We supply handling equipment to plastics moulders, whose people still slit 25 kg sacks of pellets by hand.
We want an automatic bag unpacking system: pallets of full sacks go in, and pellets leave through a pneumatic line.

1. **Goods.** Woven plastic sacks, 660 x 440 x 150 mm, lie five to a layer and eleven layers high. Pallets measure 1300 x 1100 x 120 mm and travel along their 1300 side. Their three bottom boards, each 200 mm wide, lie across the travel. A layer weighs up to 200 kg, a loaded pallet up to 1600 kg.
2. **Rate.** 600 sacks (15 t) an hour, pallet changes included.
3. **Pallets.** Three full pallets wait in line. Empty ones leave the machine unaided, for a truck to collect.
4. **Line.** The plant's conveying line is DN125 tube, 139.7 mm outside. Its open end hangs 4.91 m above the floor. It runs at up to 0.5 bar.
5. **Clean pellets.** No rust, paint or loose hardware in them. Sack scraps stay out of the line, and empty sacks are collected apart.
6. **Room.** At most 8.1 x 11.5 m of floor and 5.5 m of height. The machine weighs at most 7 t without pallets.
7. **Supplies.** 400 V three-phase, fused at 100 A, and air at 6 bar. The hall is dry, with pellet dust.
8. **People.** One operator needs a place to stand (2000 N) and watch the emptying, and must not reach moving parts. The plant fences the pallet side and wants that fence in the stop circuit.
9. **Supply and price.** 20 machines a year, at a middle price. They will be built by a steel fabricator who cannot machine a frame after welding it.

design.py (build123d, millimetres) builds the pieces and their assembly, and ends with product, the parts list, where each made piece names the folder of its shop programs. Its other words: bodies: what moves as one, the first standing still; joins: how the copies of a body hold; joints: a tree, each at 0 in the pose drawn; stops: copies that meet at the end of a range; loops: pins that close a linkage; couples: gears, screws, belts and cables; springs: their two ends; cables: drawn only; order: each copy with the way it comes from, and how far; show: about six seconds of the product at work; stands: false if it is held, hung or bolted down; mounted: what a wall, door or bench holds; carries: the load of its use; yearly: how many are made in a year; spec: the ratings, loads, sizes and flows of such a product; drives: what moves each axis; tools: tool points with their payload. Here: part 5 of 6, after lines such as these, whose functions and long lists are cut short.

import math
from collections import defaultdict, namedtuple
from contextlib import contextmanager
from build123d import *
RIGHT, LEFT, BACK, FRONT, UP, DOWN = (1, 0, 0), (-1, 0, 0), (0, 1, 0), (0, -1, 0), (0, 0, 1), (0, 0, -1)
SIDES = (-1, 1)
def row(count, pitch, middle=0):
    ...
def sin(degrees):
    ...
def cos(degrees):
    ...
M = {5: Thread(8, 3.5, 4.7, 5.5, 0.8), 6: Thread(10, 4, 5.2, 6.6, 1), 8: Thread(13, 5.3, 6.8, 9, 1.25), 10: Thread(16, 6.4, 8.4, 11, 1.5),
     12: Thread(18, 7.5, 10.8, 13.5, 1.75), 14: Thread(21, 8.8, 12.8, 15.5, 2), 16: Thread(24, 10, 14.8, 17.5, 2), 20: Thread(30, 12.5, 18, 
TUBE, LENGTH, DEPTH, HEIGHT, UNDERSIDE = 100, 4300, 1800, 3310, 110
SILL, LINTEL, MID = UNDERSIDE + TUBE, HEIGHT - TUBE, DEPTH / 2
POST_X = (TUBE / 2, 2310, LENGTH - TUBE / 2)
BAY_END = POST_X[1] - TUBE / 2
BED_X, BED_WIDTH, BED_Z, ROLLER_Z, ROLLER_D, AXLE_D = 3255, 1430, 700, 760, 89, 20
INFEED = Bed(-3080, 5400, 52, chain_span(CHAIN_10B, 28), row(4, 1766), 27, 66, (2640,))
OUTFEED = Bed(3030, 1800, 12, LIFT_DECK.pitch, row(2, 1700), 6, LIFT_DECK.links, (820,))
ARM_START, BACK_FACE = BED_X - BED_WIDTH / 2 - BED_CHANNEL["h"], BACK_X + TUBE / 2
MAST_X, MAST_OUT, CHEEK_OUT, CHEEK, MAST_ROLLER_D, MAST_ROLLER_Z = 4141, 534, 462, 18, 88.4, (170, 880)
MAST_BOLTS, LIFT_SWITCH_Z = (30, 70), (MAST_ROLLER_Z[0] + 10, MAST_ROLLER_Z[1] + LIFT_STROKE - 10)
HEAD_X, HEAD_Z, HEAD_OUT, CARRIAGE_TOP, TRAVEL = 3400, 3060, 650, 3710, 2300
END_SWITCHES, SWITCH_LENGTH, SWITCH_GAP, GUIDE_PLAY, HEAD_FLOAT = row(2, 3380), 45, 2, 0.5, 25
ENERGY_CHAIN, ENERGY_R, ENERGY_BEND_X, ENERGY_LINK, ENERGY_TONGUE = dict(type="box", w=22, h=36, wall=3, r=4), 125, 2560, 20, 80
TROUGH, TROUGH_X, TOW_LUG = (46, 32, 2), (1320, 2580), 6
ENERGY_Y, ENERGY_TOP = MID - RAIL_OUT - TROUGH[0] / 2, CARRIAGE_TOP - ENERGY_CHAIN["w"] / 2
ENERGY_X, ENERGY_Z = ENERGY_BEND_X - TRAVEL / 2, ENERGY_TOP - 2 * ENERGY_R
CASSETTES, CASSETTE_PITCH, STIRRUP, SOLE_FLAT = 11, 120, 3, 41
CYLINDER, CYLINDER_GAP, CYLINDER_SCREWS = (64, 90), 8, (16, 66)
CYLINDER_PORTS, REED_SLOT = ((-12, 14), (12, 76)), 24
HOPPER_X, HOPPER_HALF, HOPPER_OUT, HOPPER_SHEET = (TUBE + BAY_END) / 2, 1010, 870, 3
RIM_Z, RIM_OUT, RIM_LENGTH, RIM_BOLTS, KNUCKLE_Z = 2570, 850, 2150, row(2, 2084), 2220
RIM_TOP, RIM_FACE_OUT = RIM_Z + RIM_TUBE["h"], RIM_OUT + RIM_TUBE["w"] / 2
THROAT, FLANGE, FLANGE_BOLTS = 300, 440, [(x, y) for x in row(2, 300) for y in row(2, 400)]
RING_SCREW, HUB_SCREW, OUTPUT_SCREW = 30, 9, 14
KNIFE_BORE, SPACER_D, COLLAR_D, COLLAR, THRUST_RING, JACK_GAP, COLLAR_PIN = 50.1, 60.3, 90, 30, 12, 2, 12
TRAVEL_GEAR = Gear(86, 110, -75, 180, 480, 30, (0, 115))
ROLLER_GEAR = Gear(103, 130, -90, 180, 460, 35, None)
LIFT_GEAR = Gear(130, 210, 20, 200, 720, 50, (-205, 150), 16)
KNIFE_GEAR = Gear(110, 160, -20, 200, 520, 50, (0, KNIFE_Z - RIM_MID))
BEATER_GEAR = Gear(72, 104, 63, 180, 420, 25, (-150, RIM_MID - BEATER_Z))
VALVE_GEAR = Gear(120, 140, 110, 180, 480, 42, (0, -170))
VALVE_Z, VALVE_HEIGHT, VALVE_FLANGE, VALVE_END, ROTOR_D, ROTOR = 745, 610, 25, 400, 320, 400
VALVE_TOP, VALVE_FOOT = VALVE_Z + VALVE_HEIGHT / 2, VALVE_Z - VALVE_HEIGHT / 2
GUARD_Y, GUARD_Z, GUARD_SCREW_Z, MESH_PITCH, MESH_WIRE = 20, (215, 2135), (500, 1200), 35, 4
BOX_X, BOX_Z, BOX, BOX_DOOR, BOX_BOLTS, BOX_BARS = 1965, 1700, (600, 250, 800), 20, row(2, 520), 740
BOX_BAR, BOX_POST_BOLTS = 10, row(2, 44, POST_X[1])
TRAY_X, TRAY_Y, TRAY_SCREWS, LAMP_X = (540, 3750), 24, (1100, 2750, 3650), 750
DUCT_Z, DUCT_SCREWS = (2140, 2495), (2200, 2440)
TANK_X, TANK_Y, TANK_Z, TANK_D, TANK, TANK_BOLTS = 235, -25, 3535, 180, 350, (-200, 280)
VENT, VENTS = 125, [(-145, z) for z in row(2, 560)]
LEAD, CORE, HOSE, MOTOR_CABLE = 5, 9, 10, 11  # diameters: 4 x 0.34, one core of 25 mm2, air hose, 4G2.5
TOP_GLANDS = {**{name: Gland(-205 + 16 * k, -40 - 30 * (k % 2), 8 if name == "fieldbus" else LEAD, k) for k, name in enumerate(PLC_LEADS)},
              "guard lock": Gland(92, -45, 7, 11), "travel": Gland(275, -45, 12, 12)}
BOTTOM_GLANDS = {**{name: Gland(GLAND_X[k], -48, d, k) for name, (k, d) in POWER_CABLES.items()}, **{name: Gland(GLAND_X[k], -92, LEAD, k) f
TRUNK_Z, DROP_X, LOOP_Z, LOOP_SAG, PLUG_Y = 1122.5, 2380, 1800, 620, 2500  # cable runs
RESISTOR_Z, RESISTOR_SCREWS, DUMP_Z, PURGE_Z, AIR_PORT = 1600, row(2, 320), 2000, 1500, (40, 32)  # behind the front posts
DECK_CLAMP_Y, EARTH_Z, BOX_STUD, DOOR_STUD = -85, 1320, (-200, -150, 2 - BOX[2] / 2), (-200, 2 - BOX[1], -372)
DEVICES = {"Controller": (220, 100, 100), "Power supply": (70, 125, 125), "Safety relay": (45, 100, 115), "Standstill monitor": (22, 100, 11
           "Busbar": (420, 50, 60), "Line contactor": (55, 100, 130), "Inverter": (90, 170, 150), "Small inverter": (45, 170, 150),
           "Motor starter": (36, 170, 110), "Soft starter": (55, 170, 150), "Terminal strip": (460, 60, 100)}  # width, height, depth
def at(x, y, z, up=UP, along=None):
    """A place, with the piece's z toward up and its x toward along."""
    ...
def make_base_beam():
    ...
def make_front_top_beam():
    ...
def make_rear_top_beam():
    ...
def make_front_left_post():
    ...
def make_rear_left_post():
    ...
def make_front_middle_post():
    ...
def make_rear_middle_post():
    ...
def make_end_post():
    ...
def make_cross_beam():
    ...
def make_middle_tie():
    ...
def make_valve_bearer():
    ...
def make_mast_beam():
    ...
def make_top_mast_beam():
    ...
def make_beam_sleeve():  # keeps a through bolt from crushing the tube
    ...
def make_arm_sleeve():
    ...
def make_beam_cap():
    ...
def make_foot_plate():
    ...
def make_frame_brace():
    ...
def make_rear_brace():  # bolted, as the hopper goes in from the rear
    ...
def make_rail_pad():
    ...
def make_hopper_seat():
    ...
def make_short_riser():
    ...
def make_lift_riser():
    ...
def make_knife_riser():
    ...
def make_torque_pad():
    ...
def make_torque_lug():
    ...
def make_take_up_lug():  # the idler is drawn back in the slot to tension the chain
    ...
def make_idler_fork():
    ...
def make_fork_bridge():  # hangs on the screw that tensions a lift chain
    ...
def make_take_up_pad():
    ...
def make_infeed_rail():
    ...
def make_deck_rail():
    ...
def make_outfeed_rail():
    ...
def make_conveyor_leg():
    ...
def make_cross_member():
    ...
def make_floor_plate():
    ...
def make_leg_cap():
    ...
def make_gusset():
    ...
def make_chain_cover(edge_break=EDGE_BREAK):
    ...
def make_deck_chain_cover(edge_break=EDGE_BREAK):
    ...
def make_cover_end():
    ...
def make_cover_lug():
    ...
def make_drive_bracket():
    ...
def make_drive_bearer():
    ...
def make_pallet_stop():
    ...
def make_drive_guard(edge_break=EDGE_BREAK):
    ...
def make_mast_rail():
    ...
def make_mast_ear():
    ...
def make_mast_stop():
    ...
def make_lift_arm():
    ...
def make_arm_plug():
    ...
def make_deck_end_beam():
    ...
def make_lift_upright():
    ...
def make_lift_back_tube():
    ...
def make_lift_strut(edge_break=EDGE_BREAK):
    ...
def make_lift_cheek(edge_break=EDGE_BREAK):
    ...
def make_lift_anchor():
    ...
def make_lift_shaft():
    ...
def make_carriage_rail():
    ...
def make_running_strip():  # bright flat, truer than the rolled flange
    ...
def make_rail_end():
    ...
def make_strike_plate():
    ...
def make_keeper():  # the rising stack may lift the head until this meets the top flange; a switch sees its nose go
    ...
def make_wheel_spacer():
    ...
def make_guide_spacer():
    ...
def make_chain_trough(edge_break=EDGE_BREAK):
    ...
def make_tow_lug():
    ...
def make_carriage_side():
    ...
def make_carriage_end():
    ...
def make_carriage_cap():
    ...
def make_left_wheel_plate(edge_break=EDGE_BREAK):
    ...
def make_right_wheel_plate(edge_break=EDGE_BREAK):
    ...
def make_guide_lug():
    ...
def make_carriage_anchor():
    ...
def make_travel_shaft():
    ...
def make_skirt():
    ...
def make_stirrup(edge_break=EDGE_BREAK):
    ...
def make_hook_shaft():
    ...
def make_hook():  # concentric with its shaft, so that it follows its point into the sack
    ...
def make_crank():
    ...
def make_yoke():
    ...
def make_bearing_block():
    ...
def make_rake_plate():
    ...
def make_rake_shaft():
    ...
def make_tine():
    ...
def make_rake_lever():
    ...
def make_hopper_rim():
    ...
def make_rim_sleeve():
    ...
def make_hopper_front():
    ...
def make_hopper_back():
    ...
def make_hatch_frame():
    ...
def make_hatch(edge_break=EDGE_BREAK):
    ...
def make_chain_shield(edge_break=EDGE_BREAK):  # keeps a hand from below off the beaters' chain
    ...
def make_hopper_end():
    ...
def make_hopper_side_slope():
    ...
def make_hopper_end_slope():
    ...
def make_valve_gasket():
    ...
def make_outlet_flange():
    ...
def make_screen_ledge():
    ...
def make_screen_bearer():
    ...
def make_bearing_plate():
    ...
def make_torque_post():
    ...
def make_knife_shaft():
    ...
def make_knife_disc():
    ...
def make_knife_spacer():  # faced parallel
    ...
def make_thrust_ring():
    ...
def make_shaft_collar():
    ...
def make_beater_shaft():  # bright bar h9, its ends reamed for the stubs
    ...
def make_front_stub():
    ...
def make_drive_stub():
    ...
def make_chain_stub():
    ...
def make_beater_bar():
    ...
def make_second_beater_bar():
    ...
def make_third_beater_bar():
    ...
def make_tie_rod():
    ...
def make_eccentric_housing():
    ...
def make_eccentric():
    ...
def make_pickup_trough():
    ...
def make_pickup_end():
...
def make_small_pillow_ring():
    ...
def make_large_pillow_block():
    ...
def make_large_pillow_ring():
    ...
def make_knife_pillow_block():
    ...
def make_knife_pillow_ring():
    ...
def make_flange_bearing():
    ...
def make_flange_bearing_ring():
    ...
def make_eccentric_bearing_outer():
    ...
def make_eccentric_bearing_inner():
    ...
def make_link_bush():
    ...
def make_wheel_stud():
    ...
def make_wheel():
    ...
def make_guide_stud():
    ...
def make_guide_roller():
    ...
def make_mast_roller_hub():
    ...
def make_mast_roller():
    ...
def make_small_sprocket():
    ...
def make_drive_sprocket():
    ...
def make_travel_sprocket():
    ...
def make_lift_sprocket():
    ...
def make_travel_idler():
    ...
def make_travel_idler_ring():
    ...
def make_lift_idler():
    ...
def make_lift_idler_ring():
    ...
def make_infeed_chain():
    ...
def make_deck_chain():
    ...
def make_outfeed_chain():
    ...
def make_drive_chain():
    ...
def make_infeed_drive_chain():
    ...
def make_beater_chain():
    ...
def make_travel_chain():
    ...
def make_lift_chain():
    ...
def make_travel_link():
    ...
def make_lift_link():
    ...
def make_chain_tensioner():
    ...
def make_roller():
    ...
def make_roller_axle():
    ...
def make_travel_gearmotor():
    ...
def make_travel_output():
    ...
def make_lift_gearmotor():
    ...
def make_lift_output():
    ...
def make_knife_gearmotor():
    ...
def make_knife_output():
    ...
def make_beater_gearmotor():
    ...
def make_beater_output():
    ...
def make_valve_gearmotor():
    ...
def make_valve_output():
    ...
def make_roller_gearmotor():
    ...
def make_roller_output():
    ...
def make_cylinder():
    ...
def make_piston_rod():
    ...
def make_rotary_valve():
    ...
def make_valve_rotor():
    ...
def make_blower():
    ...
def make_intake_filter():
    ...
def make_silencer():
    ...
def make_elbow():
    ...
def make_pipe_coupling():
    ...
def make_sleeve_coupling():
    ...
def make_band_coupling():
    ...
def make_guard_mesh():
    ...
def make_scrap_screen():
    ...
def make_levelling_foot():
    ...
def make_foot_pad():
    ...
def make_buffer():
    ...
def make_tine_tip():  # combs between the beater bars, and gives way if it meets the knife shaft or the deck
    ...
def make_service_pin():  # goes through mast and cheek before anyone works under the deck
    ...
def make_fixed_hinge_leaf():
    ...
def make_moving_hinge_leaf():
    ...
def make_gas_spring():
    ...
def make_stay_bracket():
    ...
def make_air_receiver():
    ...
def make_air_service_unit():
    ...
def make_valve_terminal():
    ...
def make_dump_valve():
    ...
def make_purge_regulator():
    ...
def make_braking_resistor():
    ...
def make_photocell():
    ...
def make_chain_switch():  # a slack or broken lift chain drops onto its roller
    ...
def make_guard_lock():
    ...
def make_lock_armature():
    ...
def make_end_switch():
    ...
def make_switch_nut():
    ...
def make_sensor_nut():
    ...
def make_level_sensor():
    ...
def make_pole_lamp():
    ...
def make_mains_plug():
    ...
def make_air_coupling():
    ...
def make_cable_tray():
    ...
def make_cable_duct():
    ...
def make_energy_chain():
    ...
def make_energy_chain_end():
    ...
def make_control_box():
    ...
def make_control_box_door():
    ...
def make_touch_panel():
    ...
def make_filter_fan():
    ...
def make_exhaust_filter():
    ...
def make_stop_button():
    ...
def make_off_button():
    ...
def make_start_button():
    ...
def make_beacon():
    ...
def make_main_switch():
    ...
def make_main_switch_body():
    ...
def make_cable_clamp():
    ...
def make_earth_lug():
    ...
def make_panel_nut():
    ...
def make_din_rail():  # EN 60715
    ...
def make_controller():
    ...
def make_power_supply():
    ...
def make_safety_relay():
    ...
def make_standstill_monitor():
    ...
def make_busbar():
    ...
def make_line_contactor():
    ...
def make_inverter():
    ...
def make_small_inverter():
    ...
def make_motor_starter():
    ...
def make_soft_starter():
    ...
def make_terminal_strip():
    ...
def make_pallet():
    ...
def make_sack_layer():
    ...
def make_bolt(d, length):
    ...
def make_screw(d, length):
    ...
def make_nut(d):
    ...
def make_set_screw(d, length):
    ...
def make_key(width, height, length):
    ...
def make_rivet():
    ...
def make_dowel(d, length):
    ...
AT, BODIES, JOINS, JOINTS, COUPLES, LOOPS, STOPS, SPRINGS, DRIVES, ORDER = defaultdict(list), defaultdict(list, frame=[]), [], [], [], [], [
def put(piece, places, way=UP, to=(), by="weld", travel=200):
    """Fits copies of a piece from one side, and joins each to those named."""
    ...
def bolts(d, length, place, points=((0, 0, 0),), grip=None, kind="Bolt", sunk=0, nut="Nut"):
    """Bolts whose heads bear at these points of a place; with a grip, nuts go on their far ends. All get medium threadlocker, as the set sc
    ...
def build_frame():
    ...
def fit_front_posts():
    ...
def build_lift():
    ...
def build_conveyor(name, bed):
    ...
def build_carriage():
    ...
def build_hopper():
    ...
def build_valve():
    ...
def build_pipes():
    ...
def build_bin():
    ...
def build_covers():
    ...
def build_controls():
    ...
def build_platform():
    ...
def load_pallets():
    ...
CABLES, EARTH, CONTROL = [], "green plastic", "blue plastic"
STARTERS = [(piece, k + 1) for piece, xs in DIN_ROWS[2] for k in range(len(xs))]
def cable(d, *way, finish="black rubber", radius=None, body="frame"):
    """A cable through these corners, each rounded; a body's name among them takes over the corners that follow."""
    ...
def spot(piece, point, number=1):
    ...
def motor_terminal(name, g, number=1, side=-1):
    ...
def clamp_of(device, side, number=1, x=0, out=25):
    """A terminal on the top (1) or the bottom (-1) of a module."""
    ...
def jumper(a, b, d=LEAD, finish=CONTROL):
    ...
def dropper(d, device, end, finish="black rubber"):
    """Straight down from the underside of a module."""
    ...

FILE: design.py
def wire_power():
    for k in (-1, 0, 1):
        low, high = sorted((spot("Main switch body", (22 * k, s * 42, 48)) for s in SIDES), key=lambda point: point[2])
        step = (spot("Main switch body", (0, 0, 0))[1] - low[1]) * 0.7
        fed, feed = spot("Terminal strip", (step - 160, 0, DEVICES["Terminal strip"][2])), spot("Busbar", (step - 135, 0, DEVICES["Busbar"][2]))
        cable(CORE, fed, (fed[0], low[1], fed[2]), (fed[0], low[1], low[2] - 55), (*low[:2], low[2] - 55), low)
        cable(CORE, high, (*high[:2], feed[2]), (feed[0], high[1], feed[2]), feed)
        jumper(clamp_of("Busbar", 1, x=180, out=24 + 10 * k), clamp_of("Line contactor", 1, x=10, out=24 + 10 * k), CORE, "black rubber")
        dropper(CORE, "Line contactor", clamp_of("Soft starter", 1, x=16 * k))
    for piece, number in STARTERS:
        if piece != "Soft starter":
            dropper(MOTOR_CABLE, "Busbar", clamp_of(piece, 1, number))
        dropper(BOTTOM_GLANDS["blower"].d if piece == "Soft starter" else MOTOR_CABLE, piece, (*clamp_of(piece, -1, number)[:2], clamp_of("Terminal strip", 1)[2]))
    dropper(MOTOR_CABLE, "Inverter", clamp_of("Terminal strip", 1, x=-170))  # the lift's chopper, to its resistor
    dropper(MOTOR_CABLE, "Power supply", clamp_of("Busbar", 1, x=58))
    earth = spot("Terminal strip", (BOX_STUD[0], 0, DEVICES["Terminal strip"][2]))
    stud, door_stud = spot("Control box", Vector(BOX_STUD) + (0, 0, 15)), spot("Control box door", Vector(DOOR_STUD) + (0, 15, 0))
    cable(7, earth, (*stud[:2], earth[2]), stud, finish=EARTH)
    hinge_side = BOX_X - BOX[0] / 2 + 25
    cable(LEAD, stud, (hinge_side, *stud[1:]), (hinge_side, stud[1] - 50, door_stud[2]), "door", (door_stud[0], stud[1] - 50, door_stud[2]), door_stud, finish=EARTH)


def wire_control_box():
    left = BOX_X - BOX[0] / 2
    for (a, i), (b, k) in zip(STARTERS, STARTERS[1:]):
        jumper(clamp_of(a, 1, i, out=45), clamp_of(b, 1, k, out=60))  # 24 V coils, safe torque off, fieldbus
    dropper(LEAD, "Safety relay", clamp_of("Motor starter", 1, 2, out=72), CONTROL)
    dropper(LEAD, "Controller", clamp_of("Inverter", 1, 2, out=72), CONTROL)
    jumper(clamp_of("Power supply", 1, x=-15, out=50), clamp_of("Controller", 1, x=95, out=50))
    jumper(clamp_of("Power supply", 1, x=15, out=50), clamp_of("Safety relay", 1, out=50))
    jumper(clamp_of("Safety relay", 1, out=65), clamp_of("Standstill monitor", 1, out=65))
    jumper(clamp_of("Safety relay", 1, x=12, out=35), clamp_of("Standstill monitor", 1, 2, out=35))
    jumper(clamp_of("Safety relay", 1, out=80), clamp_of("Line contactor", 1, out=80))
    for monitor, starter in ((1, 3), (2, 4)):  # knives and beaters
        start, end = spot("Standstill monitor", (0, 0, DEVICES["Standstill monitor"][2]), monitor), clamp_of("Motor starter", -1, starter, out=70)
        cable(7, start, (start[0], start[1] - 30, start[2]), (end[0], start[1] - 30, end[2] - 35), (*end[:2], end[2] - 35), end)
    start, end = spot("Controller", (-110, 0, 25)), spot("Terminal strip", (-230, 0, 25))
    cable(10, start, (left + 30, *start[1:]), (left + 30, *end[1:]), end, finish=CONTROL)
    start, end = spot("Safety relay", (12, -20, DEVICES["Safety relay"][2])), spot("Terminal strip", (104, 0, DEVICES["Terminal strip"][2]))
    cable(7, start, (start[0], start[1] - 30, start[2]), (end[0], start[1] - 30, end[2]), end, finish=CONTROL)  # chain switches, dump valve, the plant's fence
    jumper(clamp_of("Terminal strip", 1, x=190, out=70), spot("Filter fan", (0, VENT / 2, -50)))
    start, end = clamp_of("Controller", 1, x=-100, out=72), spot("Beacon", (0, 0, -45))
    cable(LEAD, start, (*start[:2], end[2]), end, finish=CONTROL)
    for k, (piece, point, device) in enumerate((("Touch panel", (0, 90, -25), "Controller"), ("Stop button", (0, 10, -32), "Safety relay"), ("Off button", (0, 10, -32), "Controller"), ("Start button", (0, 10, -32), "Controller"))):
        (x, y, z), end = spot(device, (0, 24 - 16 * k, DEVICES[device][2])), spot(piece, point)
        cable(LEAD, (x, y, z), (x, -195, z), (left + 15 + 7 * k, -195, z), "door", (left + 15 + 7 * k, end[1], end[2] + 20 + 8 * k), (*end[:2], end[2] + 20 + 8 * k), end, finish=CONTROL)


def down_the_post(gland):
    """From the terminal strip through a gland and the mesh to the back of the middle post; the sensors' leads run one mesh lower."""
    x, y, d, slot = BOTTOM_GLANDS[gland]
    x, y, lane, z = BOX_X + x, y - BOX_BAR, 400 - 24 * slot + 12 * (d == LEAD), TRUNK_Z - MESH_PITCH * (d == LEAD)
    return [(x, y, clamp_of("Terminal strip", -1)[2]), (x, y, z), (x, lane, z), (DROP_X, lane, z)]


def floor_cable(gland, x, y, *way):
    trunk, d = down_the_post(gland), BOTTOM_GLANDS[gland].d
    lane = trunk[-1][1]
    cable(d, *trunk, (DROP_X, lane, d / 2), *[(x, lane, d / 2)] * (x != DROP_X), (x, y, d / 2), *way, radius=min(5 * d, 3 * BOTTOM_GLANDS["mains"].d))


def wire_base():
    plug, rear, rail = spot("Mains plug", (0, 0, 0)), DEPTH + 12, ARM_START - 10
    floor_cable("mains", DROP_X, plug[1] - 400, (DROP_X, plug[1] - 150, plug[2]), plug)
    x, y, z = spot("Blower", (60, 370, 185))
    floor_cable("blower", DROP_X - 140, y, (x + 350, y, 11), (x + 350, y, z), (x, y, z))
    x, y, z = motor_terminal("Knife", KNIFE_GEAR)
    floor_cable("knives", POST_X[1], rear, (POST_X[1], rear, z), (x, rear, z), (x, y, z))
    x, y, z = motor_terminal("Beater", BEATER_GEAR)
    floor_cable("beaters", DROP_X - 160, rear + 50, (12, rear + 50, MOTOR_CABLE / 2), (12, rear, 400), (12, rear, z), (x, rear, z), (x, y, z))
    x, y, z = motor_terminal("Valve", VALVE_GEAR, side=1)
    trunk = down_the_post("valve")[:2]
    cable(MOTOR_CABLE, *trunk, (trunk[1][0], 400, TRUNK_Z), (trunk[1][0], y, z), (x, y, z))
    x, y, z = motor_terminal("Roller", ROLLER_GEAR, 3, 1)
    floor_cable("outfeed", DROP_X + 70, y, (x - 150, y, MOTOR_CABLE / 2), (x - 150, y, z), (x, y, z))
    for gland, level, (x, y, z) in (("lift", UNDERSIDE + 40, motor_terminal("Lift", LIFT_GEAR)), ("bottom end", LIFT_SWITCH_Z[0], spot("End switch", (0, 0, SWITCH_LENGTH)))):
        trunk, d = down_the_post(gland), BOTTOM_GLANDS[gland].d
        beam = TUBE + d / 2 + 1
        over = [(MAST_X, beam + 20, SILL + 80), (x, beam + 100, SILL + 120), (x, y - 8 * d, z)] if z > SILL else []
        cable(d, *trunk, (*trunk[-1][:2], level), (DROP_X + 150, beam, level), (MAST_X, beam, level), *over, (x, y, z))
    for k in (1, 2):
        x, y, z = spot("Chain switch", (0, 12, 20), k)
        floor_cable(f"chain {k}", x - 50 - 8 * k, y, (x - 50 - 8 * k, y, z), (x, y, z))
    x, y, z = spot("Earth lug", (0, -34, 4.5))
    cable(7, *down_the_post("earth")[:3], (x, y + 3, TRUNK_Z), (x, y, z), finish=EARTH)
    trunk, (x, y, z) = down_the_post("resistor")[:3], spot("Braking resistor", (20, -145, 18))
    cable(MOTOR_CABLE, *trunk, (x, *trunk[2][1:]), (x, y, z - 80), (x, y, z))
    trunk, (x, y, z) = down_the_post("dump valve")[:3], spot("Dump valve", (15, 0, 70))
    cable(LEAD, *trunk, (x - 45, *trunk[2][1:]), (x - 45, y, z), (x, y, z))

    # The deck's cables hang in a loop between two clamps, from half way up the stroke
    (x, y, z), inside = motor_terminal("Roller", ROLLER_GEAR, 1, 1), ARM_START + 100
    for k, (gland, hole) in enumerate((("nose eye", 7), ("tail eye", 13), ("deck", -10))):
        trunk, (u, v, _), (_, lane, level) = down_the_post(gland)[:3], spot("Cable clamp", (hole, 0, 12), 2), spot("Cable clamp", (hole, 0, 12))
        way = [(inside + 200, lane, z), (x - 200, y, z), (x, y, z)]
        if gland != "deck":
            eye = spot("Photocell", (0, -12, 20), k + 1)
            way = [(inside, lane + 100, level + 19), (inside, eye[1] - 25, level + 19), (inside, eye[1] + 30, level), (rail - 10, eye[1] + 30, level), (rail - 10, *eye[1:]), eye]
        cable(BOTTOM_GLANDS[gland].d, *trunk, (POST_X[1], *trunk[2][1:]), (u, trunk[2][1], LOOP_Z + 100), (u, v, LOOP_Z + 100),
              "lift", (u, v, level - LOOP_SAG), (rail - 35, lane, level - LOOP_SAG), (rail - 35, lane, level), (inside, lane, level), *way)

    leg_y, level = INFEED.y + INFEED.supports[-1], BED_Z + 30
    for gland, number in (("infeed eye", 5), ("outfeed eye", 6)):
        eye = spot("Photocell", (0, -12, 20), number)
        floor_cable(gland, DROP_X + 60, eye[1], (rail - 20, eye[1], level), (rail - 20, *eye[1:]), eye)
    x, y, z = motor_terminal("Roller", ROLLER_GEAR, 2, 1)
    floor_cable("infeed", DROP_X, leg_y + 60, (rail - 30, leg_y, 250), (rail, leg_y, level), (rail, y + 250, level), (rail, y + 100, BED_Z - 60), (BED_X - 400, y, 340), (BED_X - 50, y, 320), (x - 150, y, z), (x, y, z))


def over_the_beam(lane, side, y, z):
    """Up the duct, behind the stile, and over the top beam into the tray, heading left (-1) or right (1)."""
    x = BAY_END - lane
    return [(x, 11, DUCT_Z[1] - 100), (x, 11, LINTEL - 200), (x, 40, LINTEL - 47), (x, -25, LINTEL + 18), (x - 20, -25, HEIGHT + 75), (x - 20 + 70 * side, y, HEIGHT + 85), (x + 200 * side, y, HEIGHT + z)]


def out_of_the_top(gland):
    x, y, _, slot = TOP_GLANDS[gland]
    return [(BOX_X + x, y - BOX_BAR, z) for z in (clamp_of("Controller", 1)[2], BOX_Z + BOX[2] / 2 + 92 - 4 * slot)]


def up_the_post(gland, *into_the_tray):
    _, (_, y, z) = way = out_of_the_top(gland)
    return way + [(BAY_END - 90, y, z), (BAY_END - 80, 11, z + 70)] + over_the_beam(*into_the_tray)


def trailing(y, side):
    """Up out of the tray, through the energy chain, and back under the tow lug to the valve terminal."""
    lane, start, turn, end = ENERGY_Y + 7 * side, TROUGH_X[0] - 60, ENERGY_BEND_X - 150 + 7 * side, spot("Valve terminal", (-80, 20, 30 + 10 * side))
    bend = [(ENERGY_BEND_X + ENERGY_R * sin(a) / cos(15), lane, ENERGY_Z + ENERGY_R * (1 - cos(a) / cos(15))) for a in range(15, 180, 30)]
    return [(start, y, HEIGHT + 30), (start, lane, ENERGY_Z), *bend, "carriage", (turn, lane, ENERGY_TOP), (turn, *end[1:]), end]


def wire_top():
    x, y, z = spot("Level sensor", (0, 0, 30))
    way = out_of_the_top("level")
    cable(LEAD, *way, (x + 40, *way[1][1:]), (x, y - 50, z - 120), (x, y - 50, z), (x, y, z), radius=45)
    x, y, z = spot("Guard lock", (21, -36, 30))
    cable(TOP_GLANDS["guard lock"].d, *up_the_post("guard lock", 82, 1, 0, 0)[:5], (BAY_END - 82, y, RIM_Z - 8), (x + 60, y, RIM_Z - 8), (x + 60, y, z), (x, y, z), finish="light grey plastic")
    for gland, lane, number, side, across in (("left end", 56, 3, -1, 38), ("right end", 38, 4, 1, 20), ("front head", 20, 5, 1, 27)):
        x, y, z = spot("End switch", (0, 0, SWITCH_LENGTH), number)
        cable(LEAD, *up_the_post(gland, lane, side, across, 20), (TRAY_X[side > 0] + 15 * side, across, HEIGHT + 20), (x, y - 25, HEIGHT + 30), (x, y - 25, z), (x, y, z))
    (x, y, z), beam = spot("End switch", (0, 0, SWITCH_LENGTH), 6), HEIGHT + LEAD
    cable(LEAD, *up_the_post("rear head", 70, -1, 40, 12), (TUBE, 40, HEIGHT + 12), (TUBE, y, beam), (x - 60, y, beam), (x, y + 25, beam + 30), (x, y + 25, z), (x, y, z))
    x, y, z = spot("Air service unit", (45, 28, 0))
    cable(LEAD, *up_the_post("pressure", 50, -1, 38, 28), (x, 38, HEIGHT + 28), (x, 38, z), (x, y, z))
    cable(LEAD, *up_the_post("lamp", 44, -1, TRAY_Y, 12), spot("Pole lamp", (8, 0, 11)))
    x, y, z = spot("End switch", (0, 0, SWITCH_LENGTH), 2)
    cable(LEAD, *up_the_post("top end", 32, 1, 10, 8), (x - 90, 10, HEIGHT + 8), (x - 90, TUBE + 20, HEIGHT + 8), (x, TUBE + 20, LINTEL), (x, TUBE + 20, z), (x, y, z))
    cable(TOP_GLANDS["fieldbus"].d, *up_the_post("fieldbus", 25, -1, 30, 30), *trailing(30, 1), radius=33)
    x, y, z = spot("Photocell", (21, 0, 20), 3)
    way = out_of_the_top("gap eye")
    cable(LEAD, *way, (x, way[1][1] - 20, way[1][2]), (x, y, z - 250), (x, y, z))
    x, y, z = spot("Photocell", (0, -12, 20), 4)
    cable(LEAD, *up_the_post("layer eye", 75, 1, 0, 0)[:5], (BAY_END - 75, 11, RIM_TOP + 30), (BAY_END - 75, TUBE + 20, RIM_TOP + 30), (x - 30, TUBE + 80, z), (x - 30, y, z), (x, y, z))
    (x, y, _), _ = out_of_the_top("travel")
    start, (u, v, w) = spot("Terminal strip", (230, 0, 25)), motor_terminal("Travel", TRAVEL_GEAR)
    cable(TOP_GLANDS["travel"].d, start, (x, *start[1:]), (x, y, DUCT_Z[0] + 40), (BAY_END - 80, -20, DUCT_Z[0] + 110), (BAY_END - 75, 11, DUCT_Z[0] + 160),
          *over_the_beam(14, 1, 35, 8), (u, 35, HEIGHT + 8), (u, 35, w), (u, v, w))


def run_hoses():
    plug, (x, y, z) = spot("Air coupling", (0, 0, 0)), spot("Air receiver", (-TANK / 2 - 8, 0, 0))
    low, high = (spot("Dump valve", (0, s * AIR_PORT[0], AIR_PORT[1])) for s in SIDES)
    cable(HOSE, plug, (plug[0], plug[1] - 200, HOSE / 2), (plug[0], 430, HOSE / 2), (DROP_X, 430, low[2] - 160), (*low[:2], low[2] - 100), low, finish="#d9d27a plastic")
    cable(HOSE, high, (*high[:2], high[2] + 60), (BAY_END - 30, TUBE + 20, high[2] + 70), (BAY_END - 85, 60, DUCT_Z[0] + 25), (BAY_END - 95, 11, DUCT_Z[0] + 50),
          *over_the_beam(64, -1, 9, 14), (TRAY_X[0] - 60, 9, HEIGHT + 14), (TRAY_X[0] - 140, -12, HEIGHT + 14), (x, y, HEIGHT + 10), (x - 130, y, HEIGHT + 70), (x - 175, y, z - 70), (x - 110, y, z), (x, y, z), finish="#d9d27a plastic")
    x, y, z = spot("Air service unit", (178, 0, 0))
    cable(HOSE, (x, y, z), (x + 90, y, z), (x + 90, y, z - 110), (x, y, z - 120), (x - 10, 9, HEIGHT + 70), (x + 60, 9, HEIGHT + 30), *trailing(9, -1), finish="#7fb4d8 plastic", radius=33)
    (x, y, z), (u, v, w) = spot("Air receiver", (0, -TANK_D / 2, 0)), spot("Rotary valve", (-110, -200, 145))  # purges the rotary valve's seals
    low, high = (spot("Purge regulator", (0, s * AIR_PORT[0], AIR_PORT[1])) for s in SIDES)
    cable(HOSE, (x, y, z), (x, y - 45, z), (x, y - 20, z - 130), (x, -25, HEIGHT - 10), (x - 70, -25, LINTEL + 18), (TUBE + 30, 40, LINTEL - 47), (TUBE + 30, 11, LINTEL - 200), (TUBE + 30, 11, RIM_Z - 130),
          (TUBE + 15, TUBE + 20, KNUCKLE_Z), (*high[:2], KNUCKLE_Z - 200), high)
    cable(HOSE, low, (*low[:2], SILL + 10), (u, low[1], SILL + 10), (u, v - 150, w), (u, v, w))
    for k, valve in enumerate(row(CASSETTES + 1, 13)):  # the first valve works the rake
        for port, (u, w) in enumerate(CYLINDER_PORTS):
            end, looped = spot("Cylinder", (u, CYLINDER[0] / 2 + 12, w), k or CASSETTES + 1), port == 0 and k > CASSETTES - 3
            x, y, z = spot("Valve terminal", (valve, -33 if looped else 33, 45 - 25 * port))
            top, lane, level = CARRIAGE_TOP + 30 - 12 * port, end[1] + 139 - 9 * k, CARRIAGE_TOP - 130 + 12 * port
            way = [(x, y, z)]
            if looped:
                x -= 50 * (CASSETTES - k)
                way = [(x, y, z), (x, y, z - 110), (x := x + 60, y := y - 25, z - 110)]
            down = x + 110 if k else end[0]
            cable(8, *way, (x, y, top), (down, lane, top), *[(down, lane, level), (end[0], lane, level - 150)] * (k > 0), (end[0], lane, end[2]), end, body="carriage")
        # One lead for the cylinder's two reed switches follows its second hose
        (x, y, z), end = spot("Valve terminal", (valve, 33, 10)), spot("Cylinder", (REED_SLOT, CYLINDER[0] / 2, CYLINDER[1] / 2), k or CASSETTES + 1)
        top, down, level = top - 8, down + 7, level + 12
        cable(LEAD, (x, y, z), (x, y, top), (down, lane, top), *[(down, lane, level), (end[0], lane, level - 150)] * (k > 0), (end[0], lane, end[2]), end, body="carriage", radius=40)


def lay_out():
    build_frame()
    fit_front_posts()
    build_lift()
    build_valve()
    build_hopper()
    bolts(12, 40, at(HOPPER_X, MID, VALVE_TOP - VALVE_FLANGE, DOWN), [(x, y, 0) for x, y in FLANGE_BOLTS])
    build_carriage()
    build_bin()
    build_pipes()
    build_covers()
    build_controls()
    build_conveyor("infeed", INFEED)
    build_conveyor("outfeed", OUTFEED)
    build_platform()
    put("Mains plug", at(DROP_X, PLUG_Y, 65, BACK))
    put("Air coupling", at(DROP_X + 40, PLUG_Y - 450, 14, BACK))
    wire_power()
    wire_control_box()
    wire_base()
    wire_top()
    run_hoses()
    load_pallets()


# ---------------------------------------------------------------- parts list

STEEL, STAINLESS, ACETAL = "mild steel S235", "stainless steel 304", "acetal (POM)"
BLUE, GREY, PALE, DARK, MOTOR_BLUE = "#333f78 paint", "#c3c2bf paint", "#cfcfcd paint", "#4c4d50 paint", "#3a70b4 paint"
BRIGHT, ZINC, IRON = "stainless steel", "zinc steel", "#85827e paint"
TRAVEL_DRIVE = "worm geared motor 075, 15:1, 400 V 1.5 kW, hollow shaft 30, with brake, encoder and torque arm"
LIFT_DRIVE = "helical-bevel geared motor 77, 97:1, 400 V 3 kW, with brake, encoder and torque arm"
KNIFE_DRIVE = "bevel geared motor 4:1, 400 V 2.2 kW, with spring-applied brake and torque arm"
BEATER_DRIVE = "worm geared motor 063, 5:1, 400 V 1.5 kW, with torque arm"
VALVE_DRIVE = "worm geared motor 110, 60:1, 400 V 1.5 kW, hollow shaft 42, with torque arm"
ROLLER_DRIVE = "worm geared motor 090, 40:1, 400 V 1.5 kW, with output flange and shaft 35"
ENCLOSURE = "steel wall enclosure 600 x 800 x 250 with lift-off door, lock, earth studs and cable glands"
STAY = "gas spring 8/18, stroke 180, 265 to 445 between eyes, 250 N, with its brackets"
CARRIER_CHAIN = "energy chain 16 x 30, R125, 1.56 m, with end brackets and strain relief"


def male(d, pitch, start, end):
    return {"male": True, "d": d, "pitch": pitch, "from": start, "to": end}


def female(d, start, way, depth, pitch=None):
    return {"male": False, "d": d, "pitch": pitch or M[d].pitch, "from": start, "to": tuple(Vector(start) + Vector(way) * depth)}


def ring_thread(bore):
    return female(6, (0, bore / 2, RING_SCREW), BACK, 7)


def hub_thread(chain, bore):
    return female(8, (0, bore / 2, chain.reach - HUB_SCREW), BACK, (chain.hub - bore) / 2)


def output_thread(gear):
    return female(8, (0, gear.bore / 2, gear.width + OUTPUT_SCREW), BACK, 10)


def made(folder, material, finish):
    return {"folder": folder, "material": material, "finish": finish}


def bought(name, finish=ZINC, grams=None, *threads, **more):
    return {"bought": name, "finish": finish, **({"grams": grams} if grams else {}), **({"threads": threads} if threads else {}), **more}


def copies(piece, shape):
    return [place * shape for place in AT[piece]]


def every(*pieces):
    return [f"{piece}-{k + 1}" for piece in pieces for k in range(len(AT[piece]))]


NECK = male(22, 1.5, (0, 0, 0), (0, 0, -16))
lay_out()

if __name__ == "__main__":
    assembly = Compound(children=[
        *copies("Base beam", make_base_beam()),  # Base beam
        *copies("Front top beam", make_front_top_beam()),  # Front top beam
        *copies("Rear top beam", make_rear_top_beam()),  # Rear top beam
        *copies("Front left post", make_front_left_post()),  # Front left post
        *copies("Rear left post", make_rear_left_post()),  # Rear left post
        *copies("Front middle post", make_front_middle_post()),  # Front middle post
        *copies("Rear middle post", make_rear_middle_post()),  # Rear middle post
        *copies("End post", make_end_post()),  # End post
        *copies("Cross beam", make_cross_beam()),  # Cross beam
        *copies("Middle tie", make_middle_tie()),  # Middle tie
        *copies("Valve bearer", make_valve_bearer()),  # Valve bearer
        *copies("Mast beam", make_mast_beam()),  # Mast beam
        *copies("Top mast beam", make_top_mast_beam()),  # Top mast beam
        *copies("Beam sleeve", make_beam_sleeve()),  # Beam sleeve
        *copies("Arm sleeve", make_arm_sleeve()),  # Arm sleeve
        *copies("Beam cap", make_beam_cap()),  # Beam cap
        *copies("Foot plate", make_foot_plate()),  # Foot plate
        *copies("Frame brace", make_frame_brace()),  # Frame brace
        *copies("Rear brace", make_rear_brace()),  # Rear brace
        *copies("Rail pad", make_rail_pad()),  # Rail pad
        *copies("Hopper seat", make_hopper_seat()),  # Hopper seat
        *copies("Short riser", make_short_riser()),  # Short riser
        *copies("Lift riser", make_lift_riser()),  # Lift riser
        *copies("Knife riser", make_knife_riser()),  # Knife riser
        *copies("Torque pad", make_torque_pad()),  # Torque pad
        *copies("Torque lug", make_torque_lug()),  # Torque lug
        *copies("Take up lug", make_take_up_lug()),  # Take up lug
        *copies("Idler fork", make_idler_fork()),  # Idler fork
        *copies("Fork bridge", make_fork_bridge()),  # Fork bridge
        *copies("Take up pad", make_take_up_pad()),  # Take up pad
        *copies("Infeed rail", make_infeed_rail()),  # Infeed rail
        *copies("Deck rail", make_deck_rail()),  # Deck rail
        *copies("Outfeed rail", make_outfeed_rail()),  # Outfeed rail
        *copies("Conveyor leg", make_conveyor_leg()),  # Conveyor leg
        *copies("Cross member", make_cross_member()),  # Cross member
        *copies("Floor plate", make_floor_plate()),  # Floor plate
        *copies("Leg cap", make_leg_cap()),  # Leg cap
        *copies("Gusset", make_gusset()),  # Gusset
        *copies("Chain cover", make_chain_cover()),  # Chain cover
        *copies("Deck chain cover", make_deck_chain_cover()),  # Deck chain cover
        *copies("Cover end", make_cover_end()),  # Cover end
        *copies("Cover lug", make_cover_lug()),  # Cover lug
        *copies("Drive bracket", make_drive_bracket()),  # Drive bracket
        *copies("Drive bearer", make_drive_bearer()),  # Drive bearer
        *copies("Pallet stop", make_pallet_stop()),  # Pallet stop
        *copies("Drive guard", make_drive_guard()),  # Drive guard
        *copies("Mast rail", make_mast_rail()),  # Mast rail
        *copies("Mast ear", make_mast_ear()),  # Mast ear
        *copies("Mast stop", make_mast_stop()),  # Mast stop
        *copies("Lift arm", make_lift_arm()),  # Lift arm
        *copies("Arm plug", make_arm_plug()),  # Arm plug
        *copies("Deck end beam", make_deck_end_beam()),  # Deck end beam
        *copies("Lift upright", make_lift_upright()),  # Lift upright
        *copies("Lift back tube", make_lift_back_tube()),  # Lift back tube
        *copies("Lift strut", make_lift_strut()),  # Lift strut
        *copies("Lift cheek", make_lift_cheek()),  # Lift cheek
        *copies("Lift anchor", make_lift_anchor()),  # Lift anchor
        *copies("Lift shaft", make_lift_shaft()),  # Lift shaft
        *copies("Carriage rail", make_carriage_rail()),  # Carriage rail
        *copies("Running strip", make_running_strip()),  # Running strip
        *copies("Rail end", make_rail_end()),  # Rail end
        *copies("Strike plate", make_strike_plate()),  # Strike plate
        *copies("Keeper", make_keeper()),  # Keeper
        *copies("Wheel spacer", make_wheel_spacer()),  # Wheel spacer
        *copies("Guide spacer", make_guide_spacer()),  # Guide spacer
        *copies("Chain trough", make_chain_trough()),  # Chain trough
        *copies("Tow lug", make_tow_lug()),  # Tow lug
        *copies("Carriage side", make_carriage_side()),  # Carriage side
        *copies("Carriage end", make_carriage_end()),  # Carriage end
        *copies("Carriage cap", make_carriage_cap()),  # Carriage cap
        *copies("Left wheel plate", make_left_wheel_plate()),  # Left wheel plate
        *copies("Right wheel plate", make_right_wheel_plate()),  # Right wheel plate
        *copies("Guide lug", make_guide_lug()),  # Guide lug
        *copies("Carriage anchor", make_carriage_anchor()),  # Carriage anchor
        *copies("Travel shaft", make_travel_shaft()),  # Travel shaft
        *copies("Skirt", make_skirt()),  # Skirt
        *copies("Stirrup", make_stirrup()),  # Stirrup
        *copies("Hook shaft", make_hook_shaft()),  # Hook shaft
        *copies("Hook", make_hook()),  # Hook
        *copies("Crank", make_crank()),  # Crank
        *copies("Yoke", make_yoke()),  # Yoke
        *copies("Bearing block", make_bearing_block()),  # Bearing block
        *copies("Rake plate", make_rake_plate()),  # Rake plate
        *copies("Rake shaft", make_rake_shaft()),  # Rake shaft
        *copies("Tine", make_tine()),  # Tine
        *copies("Rake lever", make_rake_lever()),  # Rake lever
        *copies("Hopper rim", make_hopper_rim()),  # Hopper rim
        *copies("Rim sleeve", make_rim_sleeve()),  # Rim sleeve
        *copies("Hopper front", make_hopper_front()),  # Hopper front
        *copies("Hopper back", make_hopper_back()),  # Hopper back
        *copies("Hatch frame", make_hatch_frame()),  # Hatch frame
        *copies("Hatch", make_hatch()),  # Hatch
        *copies("Chain shield", make_chain_shield()),  # Chain shield
        *copies("Hopper end", make_hopper_end()),  # Hopper end
        *copies("Hopper side slope", make_hopper_side_slope()),  # Hopper side slope
        *copies("Hopper end slope", make_hopper_end_slope()),  # Hopper end slope
        *copies("Valve gasket", make_valve_gasket()),  # Valve gasket
        *copies("Outlet flange", make_outlet_flange()),  # Outlet flange
        *copies("Screen ledge", make_screen_ledge()),  # Screen ledge
        *copies("Screen bearer", make_screen_bearer()),  # Screen bearer
        *copies("Bearing plate", make_bearing_plate()),  # Bearing plate
        *copies("Torque post", make_torque_post()),  # Torque post
        *copies("Knife shaft", make_knife_shaft()),  # Knife shaft
        *copies("Knife disc", make_knife_disc()),  # Knife disc
        *copies("Knife spacer", make_knife_spacer()),  # Knife spacer
        *copies("Thrust ring", make_thrust_ring()),  # Thrust ring
        *copies("Shaft collar", make_shaft_collar()),  # Shaft collar
        *copies("Beater shaft", make_beater_shaft()),  # Beater shaft
        *copies("Front stub", make_front_stub()),  # Front stub
        *copies("Drive stub", make_drive_stub()),  # Drive stub
        *copies("Chain stub", make_chain_stub()),  # Chain stub
        *copies("Beater bar", make_beater_bar()),  # Beater bar
        *copies("Second beater bar", make_second_beater_bar()),  # Second beater bar
        *copies("Third beater bar", make_third_beater_bar()),  # Third beater bar
        *copies("Tie rod", make_tie_rod()),  # Tie rod
        *copies("Eccentric housing", make_eccentric_housing()),  # Eccentric housing
        *copies("Eccentric", make_eccentric()),  # Eccentric
        *copies("Pickup trough", make_pickup_trough()),  # Pickup trough
        *copies("Pickup end", make_pickup_end()),  # Pickup end
        *copies("Pickup flange", make_pickup_flange()),  # Pickup flange
        *copies("Outlet stub", make_outlet_stub()),  # Outlet stub
        *copies("Air stub", make_air_stub()),  # Air stub
        *copies("Elbow spigot", make_elbow_spigot()),  # Elbow spigot
        *copies("Outlet pipe", make_outlet_pipe()),  # Outlet pipe
        *copies("Pipe spool", make_pipe_spool()),  # Pipe spool
        *copies("Long bend", make_long_bend()),  # Long bend
        *copies("Short pipe", make_short_pipe()),  # Short pipe
        *copies("Riser pipe", make_riser_pipe()),  # Riser pipe
        *copies("Top pipe", make_top_pipe()),  # Top pipe
        *copies("Air main", make_air_main()),  # Air main
        *copies("Pipe leg", make_pipe_leg()),  # Pipe leg
        *copies("Pipe saddle", make_pipe_saddle()),  # Pipe saddle
        *copies("Silencer pipe", make_silencer_pipe()),  # Silencer pipe
        *copies("Blower base", make_blower_base()),  # Blower base
        *copies("Bin side", make_bin_side()),  # Bin side
        *copies("Bin window side", make_bin_window_side()),  # Bin window side
        *copies("Bin end", make_bin_end()),  # Bin end
        *copies("Bin back", make_bin_back()),  # Bin back
        *copies("Bin corner", make_bin_corner()),  # Bin corner
        *copies("Bin hanger", make_bin_hanger()),  # Bin hanger
        *copies("Bin side slope", make_bin_side_slope()),  # Bin side slope
        *copies("Bin end slope", make_bin_end_slope()),  # Bin end slope
        *copies("Bin outlet", make_bin_outlet()),  # Bin outlet
        *copies("Sight glass", make_sight_glass()),  # Sight glass
        *copies("Clear cover", make_clear_cover()),  # Clear cover
        *copies("Cover rail", make_cover_rail()),  # Cover rail
        *copies("Cover upright", make_cover_upright()),  # Cover upright
        *copies("Rear panel", make_rear_panel()),  # Rear panel
        *copies("Stile tab", make_stile_tab()),  # Stile tab
        *copies("Stile", make_stile()),  # Stile
        *copies("Guard rail", make_guard_rail()),  # Guard rail
        *copies("Guard upright", make_guard_upright()),  # Guard upright
        *copies("Box bar", make_box_bar()),  # Box bar
        *copies("Mounting plate", make_mounting_plate()),  # Mounting plate
        *copies("Platform leg", make_platform_leg()),  # Platform leg
        *copies("Platform bar", make_platform_bar()),  # Platform bar
        *copies("Platform deck", make_platform_deck()),  # Platform deck
        *copies("Platform joist", make_platform_joist()),  # Platform joist
        *copies("Rail post", make_rail_post()),  # Rail post
        *copies("Front handrail", make_front_handrail()),  # Front handrail
        *copies("Side handrail", make_side_handrail()),  # Side handrail
        *copies("Gap handrail", make_gap_handrail()),  # Gap handrail
        *copies("Gap plate", make_gap_plate()),  # Gap plate
        *copies("Toe board", make_toe_board()),  # Toe board
        *copies("Stringer", make_stringer()),  # Stringer
        *copies("Tread", make_tread()),  # Tread
        *copies("Baluster", make_baluster()),  # Baluster
        *copies("Newel", make_newel()),  # Newel
        *copies("Stair foot", make_stair_foot()),  # Stair foot
        *copies("Stair handrail", make_stair_handrail()),  # Stair handrail
        *copies("Small pillow block", make_small_pillow_block()),  # Small pillow block
        *copies("Small pillow ring", make_small_pillow_ring()),  # Small pillow ring
        *copies("Large pillow block", make_large_pillow_block()),  # Large pillow block
        *copies("Large pillow ring", make_large_pillow_ring()),  # Large pillow ring
        *copies("Knife pillow block", make_knife_pillow_block()),  # Knife pillow block
        *copies("Knife pillow ring", make_knife_pillow_ring()),  # Knife pillow ring
        *copies("Flange bearing", make_flange_bearing()),  # Flange bearing
        *copies("Flange bearing ring", make_flange_bearing_ring()),  # Flange bearing ring
        *copies("Eccentric bearing outer", make_eccentric_bearing_outer()),  # Eccentric bearing outer
        *copies("Eccentric bearing inner", make_eccentric_bearing_inner()),  # Eccentric bearing inner
        *copies("Link bush", make_link_bush()),  # Link bush
        *copies("Wheel stud", make_wheel_stud()),  # Wheel stud
        *copies("Wheel", make_wheel()),  # Wheel
        *copies("Guide stud", make_guide_stud()),  # Guide stud
        *copies("Guide roller", make_guide_roller()),  # Guide roller
        *copies("Mast roller hub", make_mast_roller_hub()),  # Mast roller hub
        *copies("Mast roller", make_mast_roller()),  # Mast roller
        *copies("Small sprocket", make_small_sprocket()),  # Small sprocket
        *copies("Drive sprocket", make_drive_sprocket()),  # Drive sprocket
        *copies("Travel sprocket", make_travel_sprocket()),  # Travel sprocket
        *copies("Lift sprocket", make_lift_sprocket()),  # Lift sprocket
        *copies("Travel idler", make_travel_idler()),  # Travel idler
        *copies("Travel idler ring", make_travel_idler_ring()),  # Travel idler ring
        *copies("Lift idler", make_lift_idler()),  # Lift idler
        *copies("Lift idler ring", make_lift_idler_ring()),  # Lift idler ring
        *copies("Infeed chain", make_infeed_chain()),  # Infeed chain
        *copies("Deck chain", make_deck_chain()),  # Deck chain
        *copies("Outfeed chain", make_outfeed_chain()),  # Outfeed chain
        *copies("Drive chain", make_drive_chain()),  # Drive chain
        *copies("Infeed drive chain", make_infeed_drive_chain()),  # Infeed drive chain
        *copies("Beater chain", make_beater_chain()),  # Beater chain
        *copies("Travel chain", make_travel_chain()),  # Travel chain
        *copies("Lift chain", make_lift_chain()),  # Lift chain
        *copies("Travel link", make_travel_link()),  # Travel link
        *copies("Lift link", make_lift_link()),  # Lift link
        *copies("Chain tensioner", make_chain_tensioner()),  # Chain tensioner
        *copies("Roller", make_roller()),  # Roller
        *copies("Roller axle", make_roller_axle()),  # Roller axle
        *copies("Travel gearmotor", make_travel_gearmotor()),  # Travel gearmotor
        *copies("Travel output", make_travel_output()),  # Travel output
        *copies("Lift gearmotor", make_lift_gearmotor()),  # Lift gearmotor
        *copies("Lift output", make_lift_output()),  # Lift output
        *copies("Knife gearmotor", make_knife_gearmotor()),  # Knife gearmotor
        *copies("Knife output", make_knife_output()),  # Knife output
        *copies("Beater gearmotor", make_beater_gearmotor()),  # Beater gearmotor
        *copies("Beater output", make_beater_output()),  # Beater output
        *copies("Valve gearmotor", make_valve_gearmotor()),  # Valve gearmotor
        *copies("Valve output", make_valve_output()),  # Valve output
        *copies("Roller gearmotor", make_roller_gearmotor()),  # Roller gearmotor
        *copies("Roller output", make_roller_output()),  # Roller output
        *copies("Cylinder", make_cylinder()),  # Cylinder
        *copies("Piston rod", make_piston_rod()),  # Piston rod
        *copies("Rotary valve", make_rotary_valve()),  # Rotary valve
        *copies("Valve rotor", make_valve_rotor()),  # Valve rotor
        *copies("Blower", make_blower()),  # Blower
        *copies("Intake filter", make_intake_filter()),  # Intake filter
        *copies("Silencer", make_silencer()),  # Silencer
        *copies("Elbow", make_elbow()),  # Elbow
        *copies("Pipe coupling", make_pipe_coupling()),  # Pipe coupling
        *copies("Sleeve coupling", make_sleeve_coupling()),  # Sleeve coupling
        *copies("Band coupling", make_band_coupling()),  # Band coupling
        *copies("Guard mesh", make_guard_mesh()),  # Guard mesh
        *copies("Scrap screen", make_scrap_screen()),  # Scrap screen
        *copies("Levelling foot", make_levelling_foot()),  # Levelling foot
        *copies("Foot pad", make_foot_pad()),  # Foot pad
        *copies("Buffer", make_buffer()),  # Buffer
        *copies("Tine tip", make_tine_tip()),  # Tine tip
        *copies("Service pin", make_service_pin()),  # Service pin
        *copies("Fixed hinge leaf", make_fixed_hinge_leaf()),  # Fixed hinge leaf
        *copies("Moving hinge leaf", make_moving_hinge_leaf()),  # Moving hinge leaf
        *copies("Gas spring", make_gas_spring()),  # Gas spring
        *copies("Stay bracket", make_stay_bracket()),  # Stay bracket
        *copies("Air receiver", make_air_receiver()),  # Air receiver
        *copies("Air service unit", make_air_service_unit()),  # Air service unit
        *copies("Valve terminal", make_valve_terminal()),  # Valve terminal
        *copies("Dump valve", make_dump_valve()),  # Dump valve
        *copies("Purge regulator", make_purge_regulator()),  # Purge regulator
        *copies("Braking resistor", make_braking_resistor()),  # Braking resistor
        *copies("Photocell", make_photocell()),  # Photocell
        *copies("Chain switch", make_chain_switch()),  # Chain switch
        *copies("Guard lock", make_guard_lock()),  # Guard lock
        *copies("Lock armature", make_lock_armature()),  # Lock armature
        *copies("End switch", make_end_switch()),  # End switch
        *copies("Switch nut", make_switch_nut()),  # Switch nut
        *copies("Sensor nut", make_sensor_nut()),  # Sensor nut
        *copies("Level sensor", make_level_sensor()),  # Level sensor
        *copies("Pole lamp", make_pole_lamp()),  # Pole lamp
        *copies("Mains plug", make_mains_plug()),  # Mains plug
        *copies("Air coupling", make_air_coupling()),  # Air coupling
        *copies("Cable tray", make_cable_tray()),  # Cable tray
        *copies("Cable duct", make_cable_duct()),  # Cable duct
        *copies("Energy chain", make_energy_chain()),  # Energy chain
        *copies("Energy chain end", make_energy_chain_end()),  # Energy chain end
        *copies("Control box", make_control_box()),  # Control box
        *copies("Control box door", make_control_box_door()),  # Control box door
        *copies("Touch panel", make_touch_panel()),  # Touch panel
        *copies("Filter fan", make_filter_fan()),  # Filter fan
        *copies("Exhaust filter", make_exhaust_filter()),  # Exhaust filter
        *copies("Stop button", make_stop_button()),  # Stop button
        *copies("Off button", make_off_button()),  # Off button
        *copies("Start button", make_start_button()),  # Start button
        *copies("Beacon", make_beacon()),  # Beacon
        *copies("Main switch", make_main_switch()),  # Main switch
        *copies("Main switch body", make_main_switch_body()),  # Main switch body
        *copies("Cable clamp", make_cable_clamp()),  # Cable clamp
        *copies("Earth lug", make_earth_lug()),  # Earth lug
        *copies("Panel nut", make_panel_nut()),  # Panel nut
        *copies("Din rail", make_din_rail()),  # Din rail
        *copies("Controller", make_controller()),  # Controller
        *copies("Power supply", make_power_supply()),  # Power supply
        *copies("Safety relay", make_safety_relay()),  # Safety relay
        *copies("Standstill monitor", make_standstill_monitor()),  # Standstill monitor
        *copies("Busbar", make_busbar()),  # Busbar
        *copies("Line contactor", make_line_contactor()),  # Line contactor
        *copies("Inverter", make_inverter()),  # Inverter
        *copies("Small inverter", make_small_inverter()),  # Small inverter
        *copies("Motor starter", make_motor_starter()),  # Motor starter
        *copies("Soft starter", make_soft_starter()),  # Soft starter
        *copies("Terminal strip", make_terminal_strip()),  # Terminal strip
        *copies("Pallet", make_pallet()),  # Pallet
        *copies("Sack layer", make_sack_layer()),  # Sack layer
        *copies("Rivet", make_rivet()),  # Rivet
        *copies("Bolt M6x8", make_bolt(6, 8)),  # Bolt M6x8
        *copies("Bolt M6x12", make_bolt(6, 12)),  # Bolt M6x12
        *copies("Bolt M6x20", make_bolt(6, 20)),  # Bolt M6x20
        *copies("Bolt M6x30", make_bolt(6, 30)),  # Bolt M6x30
        *copies("Bolt M8x12", make_bolt(8, 12)),  # Bolt M8x12
        *copies("Bolt M8x16", make_bolt(8, 16)),  # Bolt M8x16
        *copies("Bolt M8x20", make_bolt(8, 20)),  # Bolt M8x20
        *copies("Bolt M8x25", make_bolt(8, 25)),  # Bolt M8x25
        *copies("Bolt M8x50", make_bolt(8, 50)),  # Bolt M8x50
        *copies("Bolt M10x16", make_bolt(10, 16)),  # Bolt M10x16
        *copies("Bolt M12x20", make_bolt(12, 20)),  # Bolt M12x20
        *copies("Bolt M12x25", make_bolt(12, 25)),  # Bolt M12x25
        *copies("Bolt M12x30", make_bolt(12, 30)),  # Bolt M12x30
        *copies("Bolt M12x40", make_bolt(12, 40)),  # Bolt M12x40
        *copies("Bolt M12x45", make_bolt(12, 45)),  # Bolt M12x45
        *copies("Bolt M12x50", make_bolt(12, 50)),  # Bolt M12x50
        *copies("Bolt M12x65", make_bolt(12, 65)),  # Bolt M12x65
        *copies("Bolt M12x90", make_bolt(12, 90)),  # Bolt M12x90
        *copies("Bolt M12x130", make_bolt(12, 130)),  # Bolt M12x130
        *copies("Bolt M14x30", make_bolt(14, 30)),  # Bolt M14x30
        *copies("Bolt M14x45", make_bolt(14, 45)),  # Bolt M14x45
        *copies("Bolt M16x40", make_bolt(16, 40)),  # Bolt M16x40
        *copies("Bolt M16x50", make_bolt(16, 50)),  # Bolt M16x50
        *copies("Bolt M16x60", make_bolt(16, 60)),  # Bolt M16x60
        *copies("Bolt M24x90", make_bolt(24, 90)),  # Bolt M24x90
        *copies("Bolt M24x280", make_bolt(24, 280)),  # Bolt M24x280
        *copies("Dowel 8x16", make_dowel(8, 16)),  # Dowel 8x16
        *copies("Dowel 12x90", make_dowel(COLLAR_PIN, COLLAR_D)),  # Dowel 12x90
        *copies("Key 8x7x32", make_key(8, 7, 32)),  # Key 8x7x32
        *copies("Key 8x7x63", make_key(8, 7, 63)),  # Key 8x7x63
        *copies("Key 10x8x63", make_key(10, 8, 63)),  # Key 10x8x63
        *copies("Key 12x8x28", make_key(12, 8, 28)),  # Key 12x8x28
        *copies("Key 12x8x110", make_key(12, 8, 110)),  # Key 12x8x110
        *copies("Key 14x9x63", make_key(14, 9, 63)),  # Key 14x9x63
        *copies("Key 14x9x110", make_key(14, 9, 110)),  # Key 14x9x110
        *copies("Nut M5", make_nut(5)),  # Nut M5
        *copies("Nut M6", make_nut(6)),  # Nut M6
        *copies("Nut M8", make_nut(8)),  # Nut M8
        *copies("Nut M12", make_nut(12)),  # Nut M12
        *copies("Stainless nut M12", make_nut(12)),  # Stainless nut M12
        *copies("Nut M14", make_nut(14)),  # Nut M14
        *copies("Nut M16", make_nut(16)),  # Nut M16
        *copies("Nut M16x1.5", make_nut(16)),  # Nut M16x1.5
        *copies("Nut M20x1.5", make_nut(20)),  # Nut M20x1.5
        *copies("Nut M24", make_nut(24)),  # Nut M24
        *copies("Screw M5x8", make_screw(5, 8)),  # Screw M5x8
        *copies("Screw M5x10", make_screw(5, 10)),  # Screw M5x10
        *copies("Screw M5x12", make_screw(5, 12)),  # Screw M5x12
        *copies("Screw M5x16", make_screw(5, 16)),  # Screw M5x16
        *copies("Screw M6x16", make_screw(6, 16)),  # Screw M6x16
        *copies("Set screw M6x6", make_set_screw(6, 6)),  # Set screw M6x6
        *copies("Set screw M8x10", make_set_screw(8, 10)),  # Set screw M8x10
        *copies("Set screw M8x12", make_set_screw(8, 12)),  # Set screw M8x12
        *copies("Set screw M8x30", make_set_screw(8, 30)),  # Set screw M8x30
    ])

product = {
    "name": "Automatic bag unpacking system",
    "yearly": 20,
    "pieces": {
        "Base beam": made("base_beam", STEEL, BLUE),
        "Front top beam": made("front_top_beam", STEEL, BLUE),
        "Rear top beam": made("rear_top_beam", STEEL, BLUE),
        "Front left post": made("front_left_post", STEEL, BLUE),
        "Rear left post": made("rear_left_post", STEEL, BLUE),
        "Front middle post": made("front_middle_post", STEEL, BLUE),
        "Rear middle post": made("rear_middle_post", STEEL, BLUE),
        "End post": made("end_post", STEEL, BLUE),
        "Cross beam": made("cross_beam", STEEL, BLUE),
        "Middle tie": made("middle_tie", STEEL, BLUE),
        "Valve bearer": made("valve_bearer", STEEL, BLUE),
        "Mast beam": made("mast_beam", STEEL, BLUE),
        "Top mast beam": made("top_mast_beam", STEEL, BLUE),
        "Beam sleeve": made("beam_sleeve", STEEL, BLUE),
        "Arm sleeve": made("beam_sleeve", STEEL, GREY),
        "Beam cap": made("beam_cap", STEEL, BLUE),
        "Foot plate": made("foot_plate", STEEL, BLUE),
        "Frame brace": made("frame_brace", STEEL, GREY),
        "Rear brace": made("rear_brace", STEEL, GREY),
        "Rail pad": made("rail_pad", STEEL, BLUE),
        "Hopper seat": made("hopper_seat", STEEL, BLUE),
        "Short riser": made("short_riser", STEEL, BLUE),
        "Lift riser": made("lift_riser", STEEL, BLUE),
        "Knife riser": made("knife_riser", STAINLESS, BRIGHT),
        "Torque pad": made("torque_pad", STEEL, BLUE),
        "Torque lug": made("torque_lug", STEEL, BLUE),
        "Take up lug": made("take_up_lug", STEEL, BLUE),
        "Idler fork": made("idler_fork", STEEL, BLUE),
        "Fork bridge": made("fork_bridge", STEEL, BLUE),
        "Take up pad": made("take_up_pad", STEEL, BLUE),
        "Infeed rail": made("infeed_rail", STEEL, GREY),
        "Deck rail": made("deck_rail", STEEL, GREY),
        "Outfeed rail": made("outfeed_rail", STEEL, GREY),
        "Conveyor leg": made("conveyor_leg", STEEL, GREY),
        "Cross member": made("cross_member", STEEL, GREY),
        "Floor plate": made("floor_plate", STEEL, GREY),
        "Leg cap": made("leg_cap", STEEL, GREY),
        "Gusset": made("gusset", STEEL, GREY),
        "Chain cover": made("chain_cover", STEEL, BLUE),
        "Deck chain cover": made("deck_chain_cover", STEEL, BLUE),
        "Cover end": made("cover_end", STEEL, BLUE),
        "Cover lug": made("cover_lug", STEEL, GREY),
        "Drive bracket": made("drive_bracket", STEEL, GREY),
        "Drive bearer": made("drive_bearer", STEEL, GREY),
        "Pallet stop": made("pallet_stop", STEEL, GREY),
        "Drive guard": made("drive_guard", STEEL, GREY),
        "Mast rail": made("mast_rail", "structural steel S355", DARK),
        "Mast ear": made("mast_ear", STEEL, DARK),
        "Mast stop": made("mast_stop", STEEL, DARK),
        "Lift arm": made("lift_arm", STEEL, GREY),
        "Arm plug": made("arm_plug", STEEL, GREY),
        "Deck end beam": made("deck_end_beam", STEEL, GREY),
        "Lift upright": made("lift_upright", STEEL, GREY),
        "Lift back tube": made("lift_back_tube", STEEL, GREY),
        "Lift strut": made("lift_strut", STEEL, DARK),
        "Lift cheek": made("lift_cheek", STEEL, GREY),
        "Lift anchor": made("lift_anchor", STEEL, GREY),
        "Lift shaft": made("lift_shaft", "steel C45", "steel"),
        "Carriage rail": made("carriage_rail", STAINLESS, BRIGHT),
        "Running strip": made("running_strip", STAINLESS, BRIGHT),
        "Rail end": made("rail_end", STAINLESS, BRIGHT),
        "Strike plate": made("strike_plate", STAINLESS, BRIGHT),
        "Keeper": made("keeper", STAINLESS, BRIGHT),
        "Wheel spacer": made("wheel_spacer", STAINLESS, BRIGHT),
        "Guide spacer": made("guide_spacer", STAINLESS, BRIGHT),
        "Chain trough": made("chain_trough", STAINLESS, BRIGHT),
        "Tow lug": made("tow_lug", STAINLESS, BRIGHT),
        "Carriage side": made("carriage_side", STAINLESS, BRIGHT),
        "Carriage end": made("carriage_end", STAINLESS, BRIGHT),
        "Carriage cap": made("carriage_cap", STAINLESS, BRIGHT),
        "Left wheel plate": made("left_wheel_plate", STAINLESS, BRIGHT),
        "Right wheel plate": made("right_wheel_plate", STAINLESS, BRIGHT),
        "Guide lug": made("guide_lug", STAINLESS, BRIGHT),
        "Carriage anchor": made("carriage_anchor", STAINLESS, BRIGHT),
        "Travel shaft": made("travel_shaft", "steel C45", "steel"),
        "Skirt": made("skirt", STAINLESS, BRIGHT),
        "Stirrup": made("stirrup", STAINLESS, BRIGHT),
        "Hook shaft": made("hook_shaft", STAINLESS, BRIGHT),
        "Hook": made("hook", STAINLESS, BRIGHT),
        "Crank": made("crank", STAINLESS, BRIGHT),
        "Yoke": made("yoke", "phosphor bronze", "bronze"),
        "Bearing block": made("bearing_block", ACETAL, "white plastic"),
        "Rake plate": made("rake_plate", STAINLESS, BRIGHT),
        "Rake shaft": made("rake_shaft", STAINLESS, BRIGHT),
        "Tine": made("tine", STAINLESS, BRIGHT),
        "Rake lever": made("rake_lever", STAINLESS, BRIGHT),
        "Hopper rim": made("hopper_rim", STAINLESS, BRIGHT),
        "Rim sleeve": made("rim_sleeve", STAINLESS, BRIGHT),
        "Hopper front": made("hopper_front", STAINLESS, BRIGHT),
        "Hopper back": made("hopper_back", STAINLESS, BRIGHT),
        "Hatch frame": made("hatch_frame", STAINLESS, BRIGHT),
        "Hatch": made("hatch", STAINLESS, BRIGHT),
        "Chain shield": made("chain_shield", STAINLESS, BRIGHT),
